We sell hand tools to joiners and site carpenters, who want a one-metre folding wooden rule for the pocket.
They measure with it, mark from it and copy angles with it, many times a day.

1. **Length.** 1000 mm from end to end when open, within 0.5 mm, from 0 to 40 °C and in dry or damp weather.
2. **Scales.** Millimetres to 1000, and inches in eighths to 36. Every line must be present and within 0.2 mm of its true place. The inch scale must show on the outside when the rule is folded.
3. **Pocket size.** Folded, no more than 290 x 40 x 12 mm.
4. **Mass.** No more than 120 g.
5. **On the work.** It must lie flat with either scale up, and stand on edge with its lines reaching the work.
6. **Holding.** Joints stop when straight and stay at any angle between. Held level by one end, either way up or on edge, the open rule must not droop at a joint under its own weight.
7. **Ease.** Moving a leg takes no more than 1.5 N at its end, apart from its weight.
8. **Strength.** Gripped at the middle, the open rule takes 3 N at either end, in any direction, without damage.
9. **Life.** Twenty openings a day for five years, after which each joint must still hold the weight of a leg.
10. **Volume and cost.** 20,000 a year. This is a better trade tool in the upper middle of the range: accuracy and feel come first, but it still has to sell against plainer rules.

Processes and suppliers are open.

**Design reasoning**

## What the pocket and the hand ask for

A 290 mm pocket means at least four legs (1000 / 290 = 3.4). The hard cases are these:

- **Droop.** Held flat by an end leg, the first knuckle carries three legs of 14 g at 375 mm, the 25 g centre joint at 250, a 6 g knuckle at 500 and a 1 g tip at 750. That makes 0.25 N m. Held on edge, the centre joint carries about 0.09 N m.
- **Ease.** 1.5 N at 250 mm is 0.37 N m, so knuckle friction must lie between 0.25 and 0.37 N m.
- **Strength.** 3 N at an end gives 1.5 N m at the middle and 0.75 N m at a knuckle.

## Two wide and two deep

| Fold | At the size limits | Result |
|---|---|---|
| Four legs in one pile | (12 - 3 x 0.2) / 4 = 2.85 mm each; 1.25 mm of wood between two 0.8 plates | Too thin for flush joints |
| Four legs side by side | 40 / 4 = 10 mm each | Too narrow for a useful centre disc |
| Two wide, two deep | Legs 17.5 x 4.8 mm | Chosen: 262 x 35 x 9.8 mm folded |

The middle joint therefore swings edgewise and the outer two fold flatwise. The knuckles hinge at the millimetre face, which puts the inches outside when folded.

The outer legs are 249.9 mm and the inner legs 250.1. With the outer legs folded and the centre straight, the tips then stay 0.4 mm apart.

## Friction that survives wear

A plain riveted joint is the simple choice, but its clamp force lives only in the stretch of the rivet. For 230 N in a knuckle pivot that is 230 x 12.85 / (200,000 x 3.05) = 0.005 mm, which a little wear removes. Both kinds of joint therefore get springs.

**Centre joint.** Two brass head plates on the second leg clasp a mid-plate fixed to the third. The mid-plate is relieved 0.2 mm deep inside radius 8, so the 0.8 mm heads rest on its rim and act as disc springs. Riveting draws each in by 0.06 mm, for an estimated 88 N. Waxed, at a friction of 0.15, the two rims hold 2 x 0.15 x 88 x 8 = 0.21 N m.

The pivot stands where the legs' inner edges meet their end plane, so the legs close side by side and open into one line. Square brass shoulders on both faces stop it straight.

**Knuckles.** One plate between two cheeks has two rubbing faces and would hold only 0.14 N m. Three plates from the inner leg and two from the outer give four faces: 4 x 0.15 x 230 x 2.0 = 0.276 N m. Two conical washers, each pressed in by 0.077 mm, supply an estimated 230 N.

A barrel across the whole width would take the lines at 247-253 and 747-753 mm. The stack is therefore only 12.85 mm long and sits toward the inner edge, which leaves 4.3 mm of wood for them at the reading edge.

The axis lies 0.1 mm outside the millimetre face, so the folded legs keep a 0.2 mm gap and the tips pass over the centre plates. A hollow of radius 3 clears the barrel of radius 2.75. Below it the leg ends butt, and that is the open stop. Beside the barrel the wood ends 0.1 mm short of the axis, so that it doesn't rub as the knuckle opens.

## Holding thin plates in wood

The slots pass right through the leg, so two cross pins 6.5 mm apart take all the flatwise moment in the plates. Play of 0.04 mm there would drop the end of a 250 mm leg by 1.5 mm. The pins are therefore 1.6 mm wire driven into 1.5 mm holes, drilled through wood and plates together. They go in from the inner edge, which leaves the reading edge whole, and are sunk 0.1 mm, as the inner edges meet when the centre joint closes.

At 0.75 N m the stop pushes about 4 mm from the axis, so the pivot pulls with 190 N. That pull acts 2.5 mm above the pins and puts about 120 MPa into the two outer-leg plates at a pin hole. Half-hard brass takes that. Edgewise, with the stack to one side, the same 0.75 N m pulls the worse of the two with about 70 N, against 95 N flatwise.

The wings at the centre leave 3.16 mm of wood. At the outermost rivets, 3 N x 476 mm over 24 mm³ is 59 MPa. Maple breaks near 100.

## Materials and processes at 20,000 a year

Boxwood is the other candidate for the legs. At 0.95 g/cm³ it adds about 20 g and brings the rule to the 120 g limit, so I take maple.

| Piece | Material | Process | What it asks of the shape |
|---|---|---|---|
| Legs | Maple, varnished | Planed, sawn, routed, slotted, engraved | Grain along the leg; recesses for the brass open at both edges; the knuckle's hollow cut from the inner edge with a 6 mm end mill; slots right through |
| Head and hollow plates | Brass C260, hard | Pierced, countersunk and blanked, then engraved | One thickness; shallow lines |
| Mid-plate | Brass C260 | Blanked, spot-faced, drilled, reamed | Rounded corners; flat rims |
| Knuckle plates | Brass C260, half-hard | Pierced and blanked, eye reamed | One shape for all ten |
| Tips | Brass C260 | Progressive die, two bends; engraved once riveted | Holes clear of the bends; shallow lines |
| Knuckle washers | Brass C360 | Turned from rod | One length for all eight |
| Pivots | Steel C10C | Cold-headed | Ductile, to take a second head |
| Rivets | Brass C260 | Cold-headed | 90° heads, flush |
| Cross pins | Brass C260, hard-drawn | Cropped and pointed | A point to lead in |

Four conical spring washers per rule, DIN 6796-2 in stainless spring steel, are bought.

## Lines cut piece by piece

The lines are 60° grooves running in from the outer edge, so the rule can stand on edge over the work. They carry on over the centre plates and the tips, cut shallower in the brass. All the rivets keep their heads more than 5 mm from that edge, clear of every line up to 5 mm long.

The tips are 7.5 mm long and the centre plates 28.5 mm, so that their seams fall midway between millimetre lines. At 7 and 28 mm the seams would take the lines at 7, 472, 528 and 993 mm.

## Order of assembly

1. Wax the rubbing faces of every joint. Rivet the mid-plate and third leg between the hollow plates, and the second leg between the head plates, with the mid-plate's disc already between the heads.
2. Fit the centre pivot and spin it down until the joint has its torque.
3. Stack each knuckle, fit its pivot and spin that down to its torque.
4. Rivet the tips to the outer legs, then engrave them in step with the lines in the wood.
5. Slide the knuckles into the slots, clamp the leg ends together, drill, and drive the pins. The butted ends set the length.
6. Check length and friction.

## Check against the brief

| Need | Verdict |
|---|---|
| 1. Length | To be tested. Nominal 1000 mm; a 6 % change in moisture moves maple about 0.3 mm along the grain and 20 K about 0.1 mm. Varnish slows the first. |
| 2. Scales | Missed in part. 250, 500 and 750 mm have a seam and no line, and the seams at 250 and 750 stand about 0.1 mm off. All other lines are there. Inches show when folded. The 0.2 mm is to be tested across joints, as the lines are cut before assembly. Moisture alone can move the farthest by about 0.3 mm, so the legs need a tighter seal or a steadier wood. The numerals aren't in the model yet and must be drawn. The buyer must say whether the seams may mark 250, 500 and 750 mm. |
| 3. Pocket size | Met: 262 x 35 x 9.8 mm, within 290 x 40 x 12 |
| 4. Mass | Met: about 100 g (4 x 14 + 25 + 2 x 6 + 2 x 1 = 95) against 120 |
| 5. On the work | Missed with inches up: the barrels stand 2.85 mm proud of the millimetre face. Met the other way up, where the brass lies flush, and on the reading edge, where lines reach within 0.3 mm of the work. Lying flat with inches up needs a knuckle with two pins, one sunk in each leg, since a single pin must lie at the folding face; its fold, friction and nearest lines must be worked out afresh. Or will the buyer take a rule that lies flat only with millimetres up? |
| 6. Holding | To be tested: 0.276 against 0.25 N m at a knuckle spun down to 230 N, 0.21 against 0.09 at the centre |
| 7. Ease | To be tested. Waxed, 0.276 / 0.25 = 1.1 N at a knuckle and 0.21 / 0.25 = 0.8 N at the centre. With the wax worn, at a friction of 0.2, a knuckle takes 4 x 0.2 x 230 x 2.0 / 250 = 1.47 N; at 240 N it would take 1.54 N and miss. The knuckles are therefore spun down to 230 N, which leaves only about 0.01 mm of wear before the rule droops. Dry brass can reach 0.3, which takes 2.2 N at a knuckle and 1.7 N at the centre, so every joint needs a lubricant that lasts. Whether spinning can keep the waxed torque between 0.25 and 1.5 x 0.25 x 0.15 / 0.2 = 0.28 N m is to be tried first. |
| 8. Strength | Missed at the head plates, by estimate. The rest is to be tested: wood at 59 MPa, knuckle plates at about 120 MPa. Flatwise, the mid-plate's rim also bends a head plate with about 3 x 500 / 2 = 750 N mm. Over 15 x 0.8² / 6 = 1.6 mm³ that is about 470 MPa, past the yield of hard brass: the heads must be strengthened. |
| 9. Life | To be tested. Half the friction is left after 0.08 mm of wear in all at a knuckle, or 0.06 mm at the centre, still far above one leg's 0.02 N m. |
| 10. Volume and cost | Processes suit 20,000 a year; not costed, which must be done before release |

The weak spots that stay open:

- About 0.01 mm of wear uses up a knuckle's margin for holding the whole rule level. It needs springs with more travel at 230 N.
- The thinned wood at the centre breaks at about 5 N at an end when the rule is bent flatwise; the head plates yield before it.
- Forced past straight, the centre joint may yield by about 31 N at a knuckle, when the worse tail rivet is at about 220 MPa in shear. This is to be tested.
- The knuckle plates break the longer lines that cross them.

## Still to be settled

The model that follows doesn't have the two-pin knuckle. The head plates, the legs' seal or wood, the numerals, the joints' lubricant, the costing, the buyer's two answers and the trial of the knuckles' torque hold up its release.

design.py (build123d, millimetres) builds the pieces and their assembly, and ends with product, the parts list, where each made piece names the folder of its shop programs.

FILE: design.py
"""One-metre four-fold rule: four wooden legs, a brass centre joint, two knuckles and two tips."""
from collections import namedtuple
from math import cos, radians, sin

from build123d import *


# Legs. x runs from the tip or the centre joint to the knuckle; the metric face is +z.
LEG = 250
WIDTH = 17.5
THICK = 4.8
EDGE_BREAK = 0.3
VARNISH = 0.02
FOLD_GAP = 0.2  # between the metric faces, so that the tips pass over the head
OPENING = 11.5  # degrees at the centre joint
WOOD, WOOD_TINT = "maple", "oak"
OUTER, INNER = LEG - 0.1, LEG + 0.1  # so that the folded tips stay apart when the centre joint is straight
Leg = namedtuple("Leg", "zero side length")  # the reading at x = 0, and the sign of y at the outer edge
FIRST, SECOND, THIRD, FOURTH = Leg(0, -1, OUTER), Leg(2 * LEG, 1, INNER), Leg(2 * LEG, -1, INNER), Leg(4 * LEG, 1, OUTER)

# Graduation: 60 degree grooves from the outer edge. lines is {every so many divisions: length}.
Scale = namedtuple("Scale", "face pitch divisions lines depth gauge_depth")
GAUGE = 3.8  # the long line on which the eighths end
INCHES = Scale(-1, 25.4 / 8, 36 * 8, {1: GAUGE, 2: 5, 4: 8, 8: WIDTH}, 0.35, 0.25)
METRIC = Scale(1, 1, 4 * LEG, {1: 3.5, 5: 5, 10: WIDTH}, 0.25, None)  # lengths of the short lines
WING_INCHES, WING_METRIC = INCHES._replace(depth=0.2, gauge_depth=0.15), METRIC._replace(depth=0.15)
LINE_MARGIN = 0.4  # no line lies nearer than this to a seam

# Centre joint. Places are measured from the pivot, y toward the outer edge.
HEAD_R = 9
WING = 28.5  # its seam falls midway between two millimetre lines, as the tip's does
WING_T = 0.8  # hard strip
WING_RECESS = WING_T + VARNISH
WING_CORNER = 0.4
HEAD_PLAY, WOOD_PLAY = 0.3, 0.5  # round the head, in brass and in wood
CORE = THICK - 2 * WING_T  # the mid-plate, and the wood between the wings
# The heads are the joint's springs. They bear on the mid-plate's rim, and the pivot draws each into a relief inside it:
# 90 N, which gives 0.2 N m when waxed.
RELIEF_R, RELIEF, HEAD_DRAW = 8, 0.2, 0.06
TAIL_R, TAIL_INSET, TAIL_PLAY = 15, 0.5, 0.3  # the mid-plate's tail
TAIL_RIVET_R, TAIL_RIVET_ANGLES = 12.4, (24, 66)
TAIL_RIVETS = [(TAIL_RIVET_R * cos(radians(a)), TAIL_RIVET_R * sin(radians(a))) for a in TAIL_RIVET_ANGLES]
WING_RIVETS = [(15, 10.5), (24, 10.5), (24, 3.5)]
HEAD_SEAT, TAIL_SEAT = HEAD_R + WOOD_PLAY, TAIL_R + TAIL_PLAY

# Knuckles: washer, spring, two plates, washer, plate, washer, two plates, spring, washer
STOP_PROUD = 0.02  # a leg ends so far past the axis, which takes up the pivot's play when the knuckle is straight
BARREL_R = 2.75
BARREL_SEAT = 3
KNUCKLE_IN = 2.2  # from the leg's middle toward its inner edge, so that the reading edge keeps its wood and lines
END_GAP = 0.1  # beside the barrel, the wood ends so far short of the axis
AXIS_Z = (THICK + FOLD_GAP) / 2
PLATE = 17
PLATE_T, PLATE_CORNER = 0.8, 0.3  # half-hard strip, for 1 N m against the open stop
SLOT, SLOT_WIDTH = PLATE + 0.3, PLATE_T + 0.05  # with room for the varnish
MOUTH = 1.2  # a 60 degree vee, so deep to its point, leads each plate into its slot
WASHER = 2
# Conical spring washers DIN 6796-2, drawn at their free height. As fitted they press 230 N, which gives 0.276 N m when waxed.
SPRING_OD, SPRING_ID, SPRING_T, SPRING_FREE, SPRING_FITTED = 5, 2.2, 0.4, 0.5, 0.423
PLATE_STACK = 2 * WASHER + 5 * PLATE_T  # between the springs
STACK = PLATE_STACK + 2 * (SPRING_FITTED + WASHER)
HOLLOW = WIDTH / 2 - KNUCKLE_IN + STACK / 2 + 0.2  # the barrel's seat, from the inner edge
OUTER_SLOTS = (-WASHER - PLATE_T, WASHER + PLATE_T)
INNER_SLOTS = (-WASHER - 2 * PLATE_T, 0, WASHER + 2 * PLATE_T)
WASHER_PLACES = ((WASHER + PLATE_T) / 2, (STACK - WASHER) / 2)  # to each side of the middle
PIN_D, PIN_PLACES = 1.5, (7, 13.5)  # the cross pins' holes, from the knuckle's axis
PIN, PIN_HOLE_DEPTH, PIN_POINT, PIN_POINT_D = 15, 15.2, 1, 0.9
PIN_SUNK = 0.1  # below the inner edges, which meet when the centre joint closes
PIN_WIRE = 1.6  # hard-drawn and waxed; it drives tight in the wood and in every plate, so that the legs don't rock

# Tips
TIP = 7.5
TIP_T, TIP_BEND, TONGUE_CHAMFER = 0.5, 0.6, 0.4
TIP_RIVETS = [(3.7, y) for y in (-2.6, 2.6)]  # clear of the lines

# Rivets, with 90 degree heads flush at both ends
Rivet = namedtuple("Rivet", "hole shank head length")
RIVET = Rivet(1.5, 1.5, 2.1, THICK)  # swells to fill its holes
# The pivots run close in reamed holes, so that the legs stop in line. Each is spun down until its joint has its torque.
CENTRE_PIVOT = Rivet(3, 2.97, 3.9, THICK - 2 * HEAD_DRAW)
KNUCKLE_PIVOT = Rivet(2, 1.97, 2.8, STACK)


def from_pivot(leg, places):
    """Places of the centre joint, in the coordinates of an inner leg or its wings."""
    return [(x, leg.side * (y - WIDTH / 2)) for x, y in places]


def knuckle_x(leg):
    return leg.length - STOP_PROUD


def knuckle_y(leg):
    return -leg.side * KNUCKLE_IN


def ticks(scale, leg, start, end):
    """(x, length) of each line of a scale between two seams of a leg."""
    lines = [(leg.side * (leg.zero - k * scale.pitch), max(size for n, size in scale.lines.items() if k % n == 0))
             for k in range(scale.divisions + 1)]
    return sorted(line for line in lines if start + LINE_MARGIN < line[0] < end - LINE_MARGIN)


def gauge_start(leg, start):
    """The gauge line goes no further than the 36 inch line."""
    return max(start, leg.zero - INCHES.divisions * INCHES.pitch)


def grooves(scale, leg, start, end, thickness):
    """What the engraver takes from one face of a leg or wing."""
    z, lines = scale.face * thickness / 2, ticks(scale, leg, start, end)
    with BuildPart() as cut:
        for length in sorted({size for _, size in lines}):
            with BuildSketch(Plane.XZ.offset(-leg.side * WIDTH / 2)):
                with Locations([(x, z) for x, size in lines if size == length]):
                    RegularPolygon(scale.depth, 3, rotation=-90 * scale.face)
            extrude(amount=leg.side * length)
        if scale.gauge_depth:
            with BuildSketch(Plane.YZ.offset(end)):
                with Locations((leg.side * (WIDTH / 2 - GAUGE), z)):
                    RegularPolygon(scale.gauge_depth, 3, rotation=90)
            extrude(amount=gauge_start(leg, start) - end)
    return cut.part


def slat(leg, recess, recess_depth, slots):
    """A leg, recessed on both faces at x = 0 and cut for a knuckle at the other end."""
    with BuildPart() as part:
        with BuildSketch(Plane.YZ) as section:
            Rectangle(WIDTH, THICK)
            chamfer(section.vertices(), EDGE_BREAK)
        extrude(amount=leg.length)
        with BuildSketch(Plane.YZ):
            Rectangle(WIDTH, THICK)
            Rectangle(WIDTH, THICK - 2 * recess_depth, mode=Mode.SUBTRACT)
        extrude(amount=recess, mode=Mode.SUBTRACT)
        inner_edge = Plane.XZ.offset(leg.side * WIDTH / 2)
        with BuildSketch(inner_edge):
            with Locations((knuckle_x(leg), AXIS_Z)):
                Circle(BARREL_SEAT)
        extrude(amount=-leg.side * HOLLOW, mode=Mode.SUBTRACT)
        with BuildSketch(Plane.XZ):
            with Locations((knuckle_x(leg), AXIS_Z)):
                Rectangle(2 * END_GAP, 2 * BARREL_R)
        extrude(amount=WIDTH / 2, both=True, mode=Mode.SUBTRACT)
        with BuildSketch():
            with Locations([(leg.length - SLOT / 2, knuckle_y(leg) + y) for y in slots]):
                Rectangle(SLOT, SLOT_WIDTH)
            with Locations([(leg.length, knuckle_y(leg) + y) for y in slots]):
                RegularPolygon(MOUTH, 3, rotation=180)
        extrude(amount=THICK / 2, both=True, mode=Mode.SUBTRACT)
        with BuildSketch(inner_edge):
            with Locations([(knuckle_x(leg) - x, 0) for x in PIN_PLACES]):
                Circle(PIN_D / 2)
        extrude(amount=-leg.side * PIN_HOLE_DEPTH, mode=Mode.SUBTRACT)
    return part.part


def outer_leg(leg):
    with BuildPart() as part:
        add(slat(leg, TIP, TIP_T, OUTER_SLOTS))
        split(bisect_by=Plane.YZ.offset(TIP_T))  # the tip's brass counts in the length
        chamfer(part.faces().sort_by(Axis.X)[0].edges().filter_by(Axis.Y), TONGUE_CHAMFER)
        with Locations(TIP_RIVETS):
            Hole(RIVET.hole / 2)
        add([grooves(scale, leg, TIP, leg.length, THICK) for scale in (INCHES, METRIC)], mode=Mode.SUBTRACT)
    return part.part


def inner_leg(leg, seat):
    with BuildPart() as part:
        add(slat(leg, WING, WING_RECESS, INNER_SLOTS))
        with Locations(from_pivot(leg, [(0, 0)])):
            Hole(seat)
        with Locations(from_pivot(leg, WING_RIVETS)):
            Hole(RIVET.hole / 2)
        add([grooves(scale, leg, WING, leg.length, THICK) for scale in (INCHES, METRIC)], mode=Mode.SUBTRACT)
    return part.part


def make_first_leg():
    return outer_leg(FIRST)


def make_second_leg():
    return inner_leg(SECOND, HEAD_SEAT)


def make_third_leg():
    return inner_leg(THIRD, TAIL_SEAT)


def make_fourth_leg():
    return outer_leg(FOURTH)


def wing_outline(leg):
    """The second leg's wings carry the round head; the third leg's are hollowed to clear it."""
    with BuildSketch() as outline:
        Rectangle(WING, WIDTH, align=(Align.MIN, Align.CENTER))
        with Locations(from_pivot(leg, [(0, 0)])):
            if leg is SECOND:
                Circle(HEAD_R)
            else:
                Circle(HEAD_R + HEAD_PLAY, mode=Mode.SUBTRACT)
        fillet(outline.vertices(), WING_CORNER)
    return outline.sketch


def wing_holes(leg):
    """(rivet, x, y) of each hole in a wing."""
    own, places = (CENTRE_PIVOT, [(0, 0)]) if leg is SECOND else (RIVET, TAIL_RIVETS)
    return [(RIVET, *at) for at in from_pivot(leg, WING_RIVETS)] + [(own, *at) for at in from_pivot(leg, places)]


def wing(leg, scale):
    """A plate of the centre joint; the scale of its face runs on over it."""
    with BuildPart() as part:
        extrude(wing_outline(leg), WING_T / 2, both=True)
        for rivet, x, y in wing_holes(leg):
            with Locations(Plane((x, y, scale.face * WING_T / 2), z_dir=(0, 0, scale.face))):
                CounterSinkHole(rivet.hole / 2, rivet.head / 2, counter_sink_angle=90)
        add(grooves(scale, leg, 0, WING, WING_T), mode=Mode.SUBTRACT)
    return part.part


def make_upper_head_plate():
    return wing(SECOND, WING_METRIC)


def make_lower_head_plate():
    return wing(SECOND, WING_INCHES)


def make_upper_hollow_plate():
    return wing(THIRD, WING_METRIC)


def make_lower_hollow_plate():
    return wing(THIRD, WING_INCHES)


def make_mid_plate():
    """The disc runs between the heads; the tail is riveted between the hollow plates."""
    with BuildPart() as part:
        with BuildSketch() as outline:
            Circle(TAIL_R)
            with Locations((TAIL_INSET, TAIL_INSET)):
                Rectangle(TAIL_R, TAIL_R, align=Align.MIN, mode=Mode.INTERSECT)
            Circle(HEAD_R)
            fillet(outline.vertices(), CORE / 2)
            Circle(CENTRE_PIVOT.hole / 2, mode=Mode.SUBTRACT)
            with Locations(TAIL_RIVETS):
                Circle(RIVET.hole / 2, mode=Mode.SUBTRACT)
        extrude(amount=CORE / 2, both=True)
        with BuildSketch(Plane.XY.offset(CORE / 2), Plane.YX.offset(CORE / 2)):
            Circle(RELIEF_R)
        extrude(amount=-RELIEF, mode=Mode.SUBTRACT)
    return part.part


def make_knuckle_plate():
    """A strip as deep as the leg is thick, with an eye at one corner."""
    with BuildPart() as part:
        with BuildSketch() as outline:
            with Locations((-PLATE / 2, -AXIS_Z)):
                Rectangle(PLATE, THICK)
            Circle(BARREL_R)
            fillet(outline.vertices(), PLATE_CORNER)
            Circle(KNUCKLE_PIVOT.hole / 2, mode=Mode.SUBTRACT)
            with Locations([(-x, -AXIS_Z) for x in PIN_PLACES]):
                Circle(PIN_D / 2, mode=Mode.SUBTRACT)
        extrude(amount=PLATE_T / 2, both=True)
    return part.part


def make_knuckle_washer():
    with BuildPart() as part:
        Cylinder(BARREL_R, WASHER)
        with Locations((0, 0, WASHER / 2)):
            CounterSinkHole(KNUCKLE_PIVOT.hole / 2, KNUCKLE_PIVOT.head / 2, counter_sink_angle=90)
    return part.part


def make_knuckle_spring():
    """Its rim stands on z = 0."""
    rim, bore = SPRING_OD / 2, SPRING_ID / 2
    with BuildPart() as part:
        with BuildSketch(Plane.XZ):
            Polygon((rim, 0), (rim, SPRING_T), (bore, SPRING_FREE), (bore, SPRING_FREE - SPRING_T), align=None)
        revolve(axis=Axis.Z)
    return part.part


def channel(leg, scales):
    """A channel round the end of an outer leg; its back is the end of the scale."""
    with BuildPart() as part:
        with BuildSketch(Plane.XZ) as section:
            Rectangle(TIP, THICK, align=(Align.MIN, Align.CENTER))
            fillet(section.vertices().group_by(Axis.X)[0], TIP_BEND + TIP_T)
            with Locations((TIP_T, 0)):
                RectangleRounded(2 * TIP, THICK - 2 * TIP_T, TIP_BEND, align=(Align.MIN, Align.CENTER), mode=Mode.SUBTRACT)
        extrude(amount=WIDTH / 2, both=True)
        for face in (1, -1):
            with Locations([Plane((x, y, face * THICK / 2), z_dir=(0, 0, face)) for x, y in TIP_RIVETS]):
                CounterSinkHole(RIVET.hole / 2, RIVET.head / 2, counter_sink_angle=90)
        add([grooves(scale, leg, 0, TIP, THICK) for scale in scales], mode=Mode.SUBTRACT)
    return part.part


def make_first_tip():
    return channel(FIRST, [WING_INCHES, WING_METRIC])


def make_fourth_tip():
    """The inches end before it."""
    return channel(FOURTH, [WING_METRIC])


def set_rivet(rivet):
    shank, head, end = rivet.shank / 2, rivet.head / 2, rivet.length / 2
    neck = end - (head - shank)
    with BuildPart() as part:
        with BuildSketch(Plane.XZ):
            Polygon((0, -end), (head, -end), (shank, -neck), (shank, neck), (head, end), (0, end), align=None)
        revolve(axis=Axis.Z)
    return part.part


def make_rivet():
    return set_rivet(RIVET)


def make_centre_pivot():
    return set_rivet(CENTRE_PIVOT)


def make_knuckle_pivot():
    return set_rivet(KNUCKLE_PIVOT)


def pin_profile():
    """(r, z) from the driven end to the point."""
    shank = PIN_WIRE / 2
    return [(0, 0), (shank, 0), (shank, PIN - PIN_POINT), (PIN_POINT_D / 2, PIN), (0, PIN)]


def make_cross_pin():
    with BuildPart() as part:
        with BuildSketch(Plane.XZ):
            Polygon(*pin_profile(), align=None)
        revolve(axis=Axis.Z)
    return part.part


def copies(piece, *numbers):
    return [f"{piece}-{n}" for n in numbers]


def put(names, way, travel=20):
    return {"put": names, "from": list(way), "travel": travel}


def knuckle(name, way, pivot, washers, springs, inner, outer):
    """Washers, springs and plates are stacked along the axis, then the pivot is riveted."""
    stack = [springs[0], inner[0], outer[0], washers[1], inner[1], washers[2], outer[1], inner[2], springs[1], washers[3], pivot]
    return {"group": name, "steps": [{"put": [washers[0]]}, *[put([copy], way) for copy in stack]]}


def tipped(name, leg, way, tip, rivets):
    """A tip is pushed onto its leg and riveted."""
    return {"group": name, "steps": [{"put": [leg]}, put([tip], way), put(rivets, (0, 0, -1))]}


if __name__ == "__main__":
    centre, swing = Pos(0, 0, THICK / 2), Rot(0, 0, -OPENING)
    second, third = centre * Pos(0, WIDTH / 2), swing * centre * Pos(0, -WIDTH / 2)
    fold = Pos(INNER - OUTER, 0, 2 * AXIS_Z) * Rot(180, 0, 0)
    first, fourth = second * fold, third * fold
    upper, lower = Pos(0, 0, (THICK - WING_T) / 2), Pos(0, 0, (WING_T - THICK) / 2)
    axes = [at * Pos(knuckle_x(leg), knuckle_y(leg), AXIS_Z) for at, leg in ((second, SECOND), (third, THIRD))]
    legs = [(first, FIRST, OUTER_SLOTS), (second, SECOND, INNER_SLOTS), (third, THIRD, INNER_SLOTS), (fourth, FOURTH, OUTER_SLOTS)]
    plate_places = [at * Pos(knuckle_x(leg), knuckle_y(leg) + y, AXIS_Z) * Rot(90, 0, 0) for at, leg, slots in legs for y in slots]
    pin_places = [at * Pos(knuckle_x(leg) - x, -leg.side * (WIDTH / 2 - PIN_SUNK)) * Rot(-90 * leg.side, 0, 0)
                  for at, leg, _ in legs for x in PIN_PLACES]
    washer_places = [axis * Rot(-90 * end, 0, 0) * Pos(0, 0, z) for axis in axes
                     for end, heights in ((-1, WASHER_PLACES[::-1]), (1, WASHER_PLACES)) for z in heights]
    spring_places = [axis * Rot(-90 * end, 0, 0) * Pos(0, 0, PLATE_STACK / 2) for axis in axes for end in (-1, 1)]
    rivet_places = [at * Pos(x, y) for at, places in (
        (first, TIP_RIVETS), (second, from_pivot(SECOND, WING_RIVETS)),
        (third, from_pivot(THIRD, WING_RIVETS + TAIL_RIVETS)), (fourth, TIP_RIVETS)) for x, y in places]
    rivet, pin = make_rivet(), make_cross_pin()
    plate, washer, spring, pivot = make_knuckle_plate(), make_knuckle_washer(), make_knuckle_spring(), make_knuckle_pivot()

    assembly = Compound(children=[
        first * make_first_leg(),  # First leg-1
        second * make_second_leg(),  # Second leg-1
        third * make_third_leg(),  # Third leg-1
        fourth * make_fourth_leg(),  # Fourth leg-1
        second * upper * make_upper_head_plate(),  # Upper head plate-1
        second * lower * make_lower_head_plate(),  # Lower head plate-1
        third * upper * make_upper_hollow_plate(),  # Upper hollow plate-1
        third * lower * make_lower_hollow_plate(),  # Lower hollow plate-1
        swing * centre * Rot(180, 0, 0) * make_mid_plate(),  # Mid-plate-1
        centre * make_centre_pivot(),  # Centre pivot-1
        first * make_first_tip(),  # First tip-1
        fourth * make_fourth_tip(),  # Fourth tip-1
        *[at * rivet for at in rivet_places],  # Rivet
        *[at * plate for at in plate_places],  # Knuckle plate
        *[at * washer for at in washer_places],  # Knuckle washer
        *[at * spring for at in spring_places],  # Knuckle spring
        *[axis * Rot(-90, 0, 0) * pivot for axis in axes],  # Knuckle pivot
        *[at * pin for at in pin_places],  # Cross pin
    ])

    X, Y, Z = Vector(1, 0, 0), Vector(0, 1, 0), Vector(0, 0, 1)
    along, across = X.rotate(Axis.Z, -OPENING), Y.rotate(Axis.Z, -OPENING)  # of the near legs
    heads = ["Upper head plate-1", "Lower head plate-1"]
    hollows = ["Upper hollow plate-1", "Lower hollow plate-1"]
    leg_names = ["First leg-1", "Second leg-1", "Third leg-1", "Fourth leg-1"]
    rivets = [copies("Rivet", *n) for n in ((1, 2), (3, 4, 5), (6, 7, 8), (11, 12))]  # leg by leg
    plates = [copies("Knuckle plate", *n) for n in ((1, 2), (3, 4, 5), (6, 7, 8), (9, 10))]
    pins = [copies("Cross pin", n, n + 1) for n in (1, 3, 5, 7)]
    tail_rivets = copies("Rivet", 9, 10)
    far_washers, near_washers = copies("Knuckle washer", 1, 2, 3, 4), copies("Knuckle washer", 5, 6, 7, 8)
    far_springs, near_springs = copies("Knuckle spring", 1, 2), copies("Knuckle spring", 3, 4)
    riveted = [(rivets[0], ["First tip-1"]), (rivets[3], ["Fourth tip-1"]), ([*rivets[1], "Centre pivot-1"], heads),
               (rivets[2] + tail_rivets, hollows),
               (["Knuckle pivot-1"], far_washers[::3]), (["Knuckle pivot-2"], near_washers[::3])]
    stock = [(WOOD, WOOD_TINT, ["First leg", "Second leg", "Third leg", "Fourth leg"]),
             ("brass C260", "brass", ["Upper head plate", "Lower head plate", "Upper hollow plate", "Lower hollow plate",
                                      "Mid-plate", "Knuckle plate", "First tip", "Fourth tip", "Cross pin", "Rivet"]),
             ("brass C360", "brass", ["Knuckle washer"]),
             ("cold-heading steel C10C", "steel", ["Centre pivot", "Knuckle pivot"])]

    product = {
        "name": "Four-fold rule, one metre",
        "yearly": 20000,
        "pieces": {name: {"folder": name.lower().replace(" ", "_").replace("-", "_"), "material": material, "finish": finish,
                          "set": name in ("Rivet", "Centre pivot", "Knuckle pivot")}
                   for material, finish, names in stock for name in names}
        | {"Knuckle spring": {"bought": "conical spring washer DIN 6796-2, 5 x 2.2 x 0.4", "material": "stainless spring steel 301",
                              "finish": "stainless steel", "flexible": True}},
        "bodies": {
            "second leg": ["Second leg-1", *heads, "Centre pivot-1", *rivets[1], *plates[1], *pins[1],
                           *far_washers, *far_springs, "Knuckle pivot-1"],
            "third leg": ["Third leg-1", *hollows, "Mid-plate-1", *tail_rivets, *rivets[2], *plates[2], *pins[2],
                          *near_washers, *near_springs, "Knuckle pivot-2"],
            "first leg": ["First leg-1", "First tip-1", *rivets[0], *plates[0], *pins[0]],
            "fourth leg": ["Fourth leg-1", "Fourth tip-1", *rivets[3], *plates[3], *pins[3]]},
        "joins": [[shank, seat, "stake"] for shanks, seats in riveted for shank in shanks for seat in seats]
        + [[name, seat, "press"] for leg, own, names in zip(leg_names, plates, pins) for name in names for seat in (leg, *own)],

        # holds_by names one pair of rubbing faces; the centre joint has two and each knuckle four
        "joints": [
            {"name": "centre", "type": "hinge", "on": "second leg", "moves": "third leg", "at": list(centre.position),
             "axis": list(-Z), "range": [-OPENING, 180 - OPENING], "holds_by": ["Upper head plate-1", "Mid-plate-1"]},
            {"name": "far knuckle", "type": "hinge", "on": "second leg", "moves": "first leg", "at": list(axes[0].position),
             "axis": list(Y), "range": [0, 180], "holds_by": [far_washers[1], plates[0][1]]},
            {"name": "near knuckle", "type": "hinge", "on": "third leg", "moves": "fourth leg", "at": list(axes[1].position),
             "axis": list(across), "range": [0, 180], "holds_by": [near_washers[1], plates[3][1]]}],
        "stops": [
            {"joint": "centre", "at": -OPENING, "between": ["Second leg-1", "Third leg-1"]},
            *[{"joint": "centre", "at": 180 - OPENING, "between": list(shoulders)} for shoulders in zip(heads, hollows)],
            # A tip lands on the wing 0.05 degrees past 0, when the fold gap has closed
            {"joint": "far knuckle", "at": 0, "between": ["First tip-1", heads[0]]},
            {"joint": "near knuckle", "at": 0, "between": ["Fourth tip-1", hollows[0]]},
            {"joint": "far knuckle", "at": 180, "between": ["First leg-1", "Second leg-1"]},
            {"joint": "near knuckle", "at": 180, "between": ["Fourth leg-1", "Third leg-1"]}],
        "order": [
            # The centre joint is laid up flat on both legs, and its pivot is riveted last
            {"put": [hollows[1]]}, put(["Mid-plate-1"], Z), put(["Third leg-1"], Z), put([hollows[0]], Z), put(tail_rivets + rivets[2], Z),
            put([heads[1]], -Z), put(["Second leg-1"], Z), put([heads[0]], Z), put(rivets[1], Z), put(["Centre pivot-1"], Z),
            # Both legs go onto a knuckle before it is clamped straight, drilled and pinned
            knuckle("far stack", Y, "Knuckle pivot-1", far_washers, far_springs, plates[1], plates[0][::-1]),
            tipped("far end", "First leg-1", -X, "First tip-1", rivets[0]),
            put(["@far stack"], X, 2 * PLATE), put(["@far end"], -X, 2 * PLATE), put(pins[0] + pins[1], -Y),
            knuckle("near stack", across, "Knuckle pivot-2", near_washers, near_springs, plates[2], plates[3][::-1]),
            tipped("near end", "Fourth leg-1", -along, "Fourth tip-1", rivets[3]),
            put(["@near stack"], along, 2 * PLATE), put(["@near end"], -along, 2 * PLATE), put(pins[2] + pins[3], across)],
        "show": [
            {"move": {"centre": -OPENING}, "seconds": 0.5},
            {"move": {"far knuckle": 180, "near knuckle": 180}, "seconds": 1.5},
            {"move": {"centre": 180 - OPENING}, "seconds": 2},
            {"move": {"centre": 0}, "seconds": 1.2},
            {"move": {"far knuckle": 0, "near knuckle": 0}, "seconds": 1.2}],
        "spec": {"grams": 100},
    }
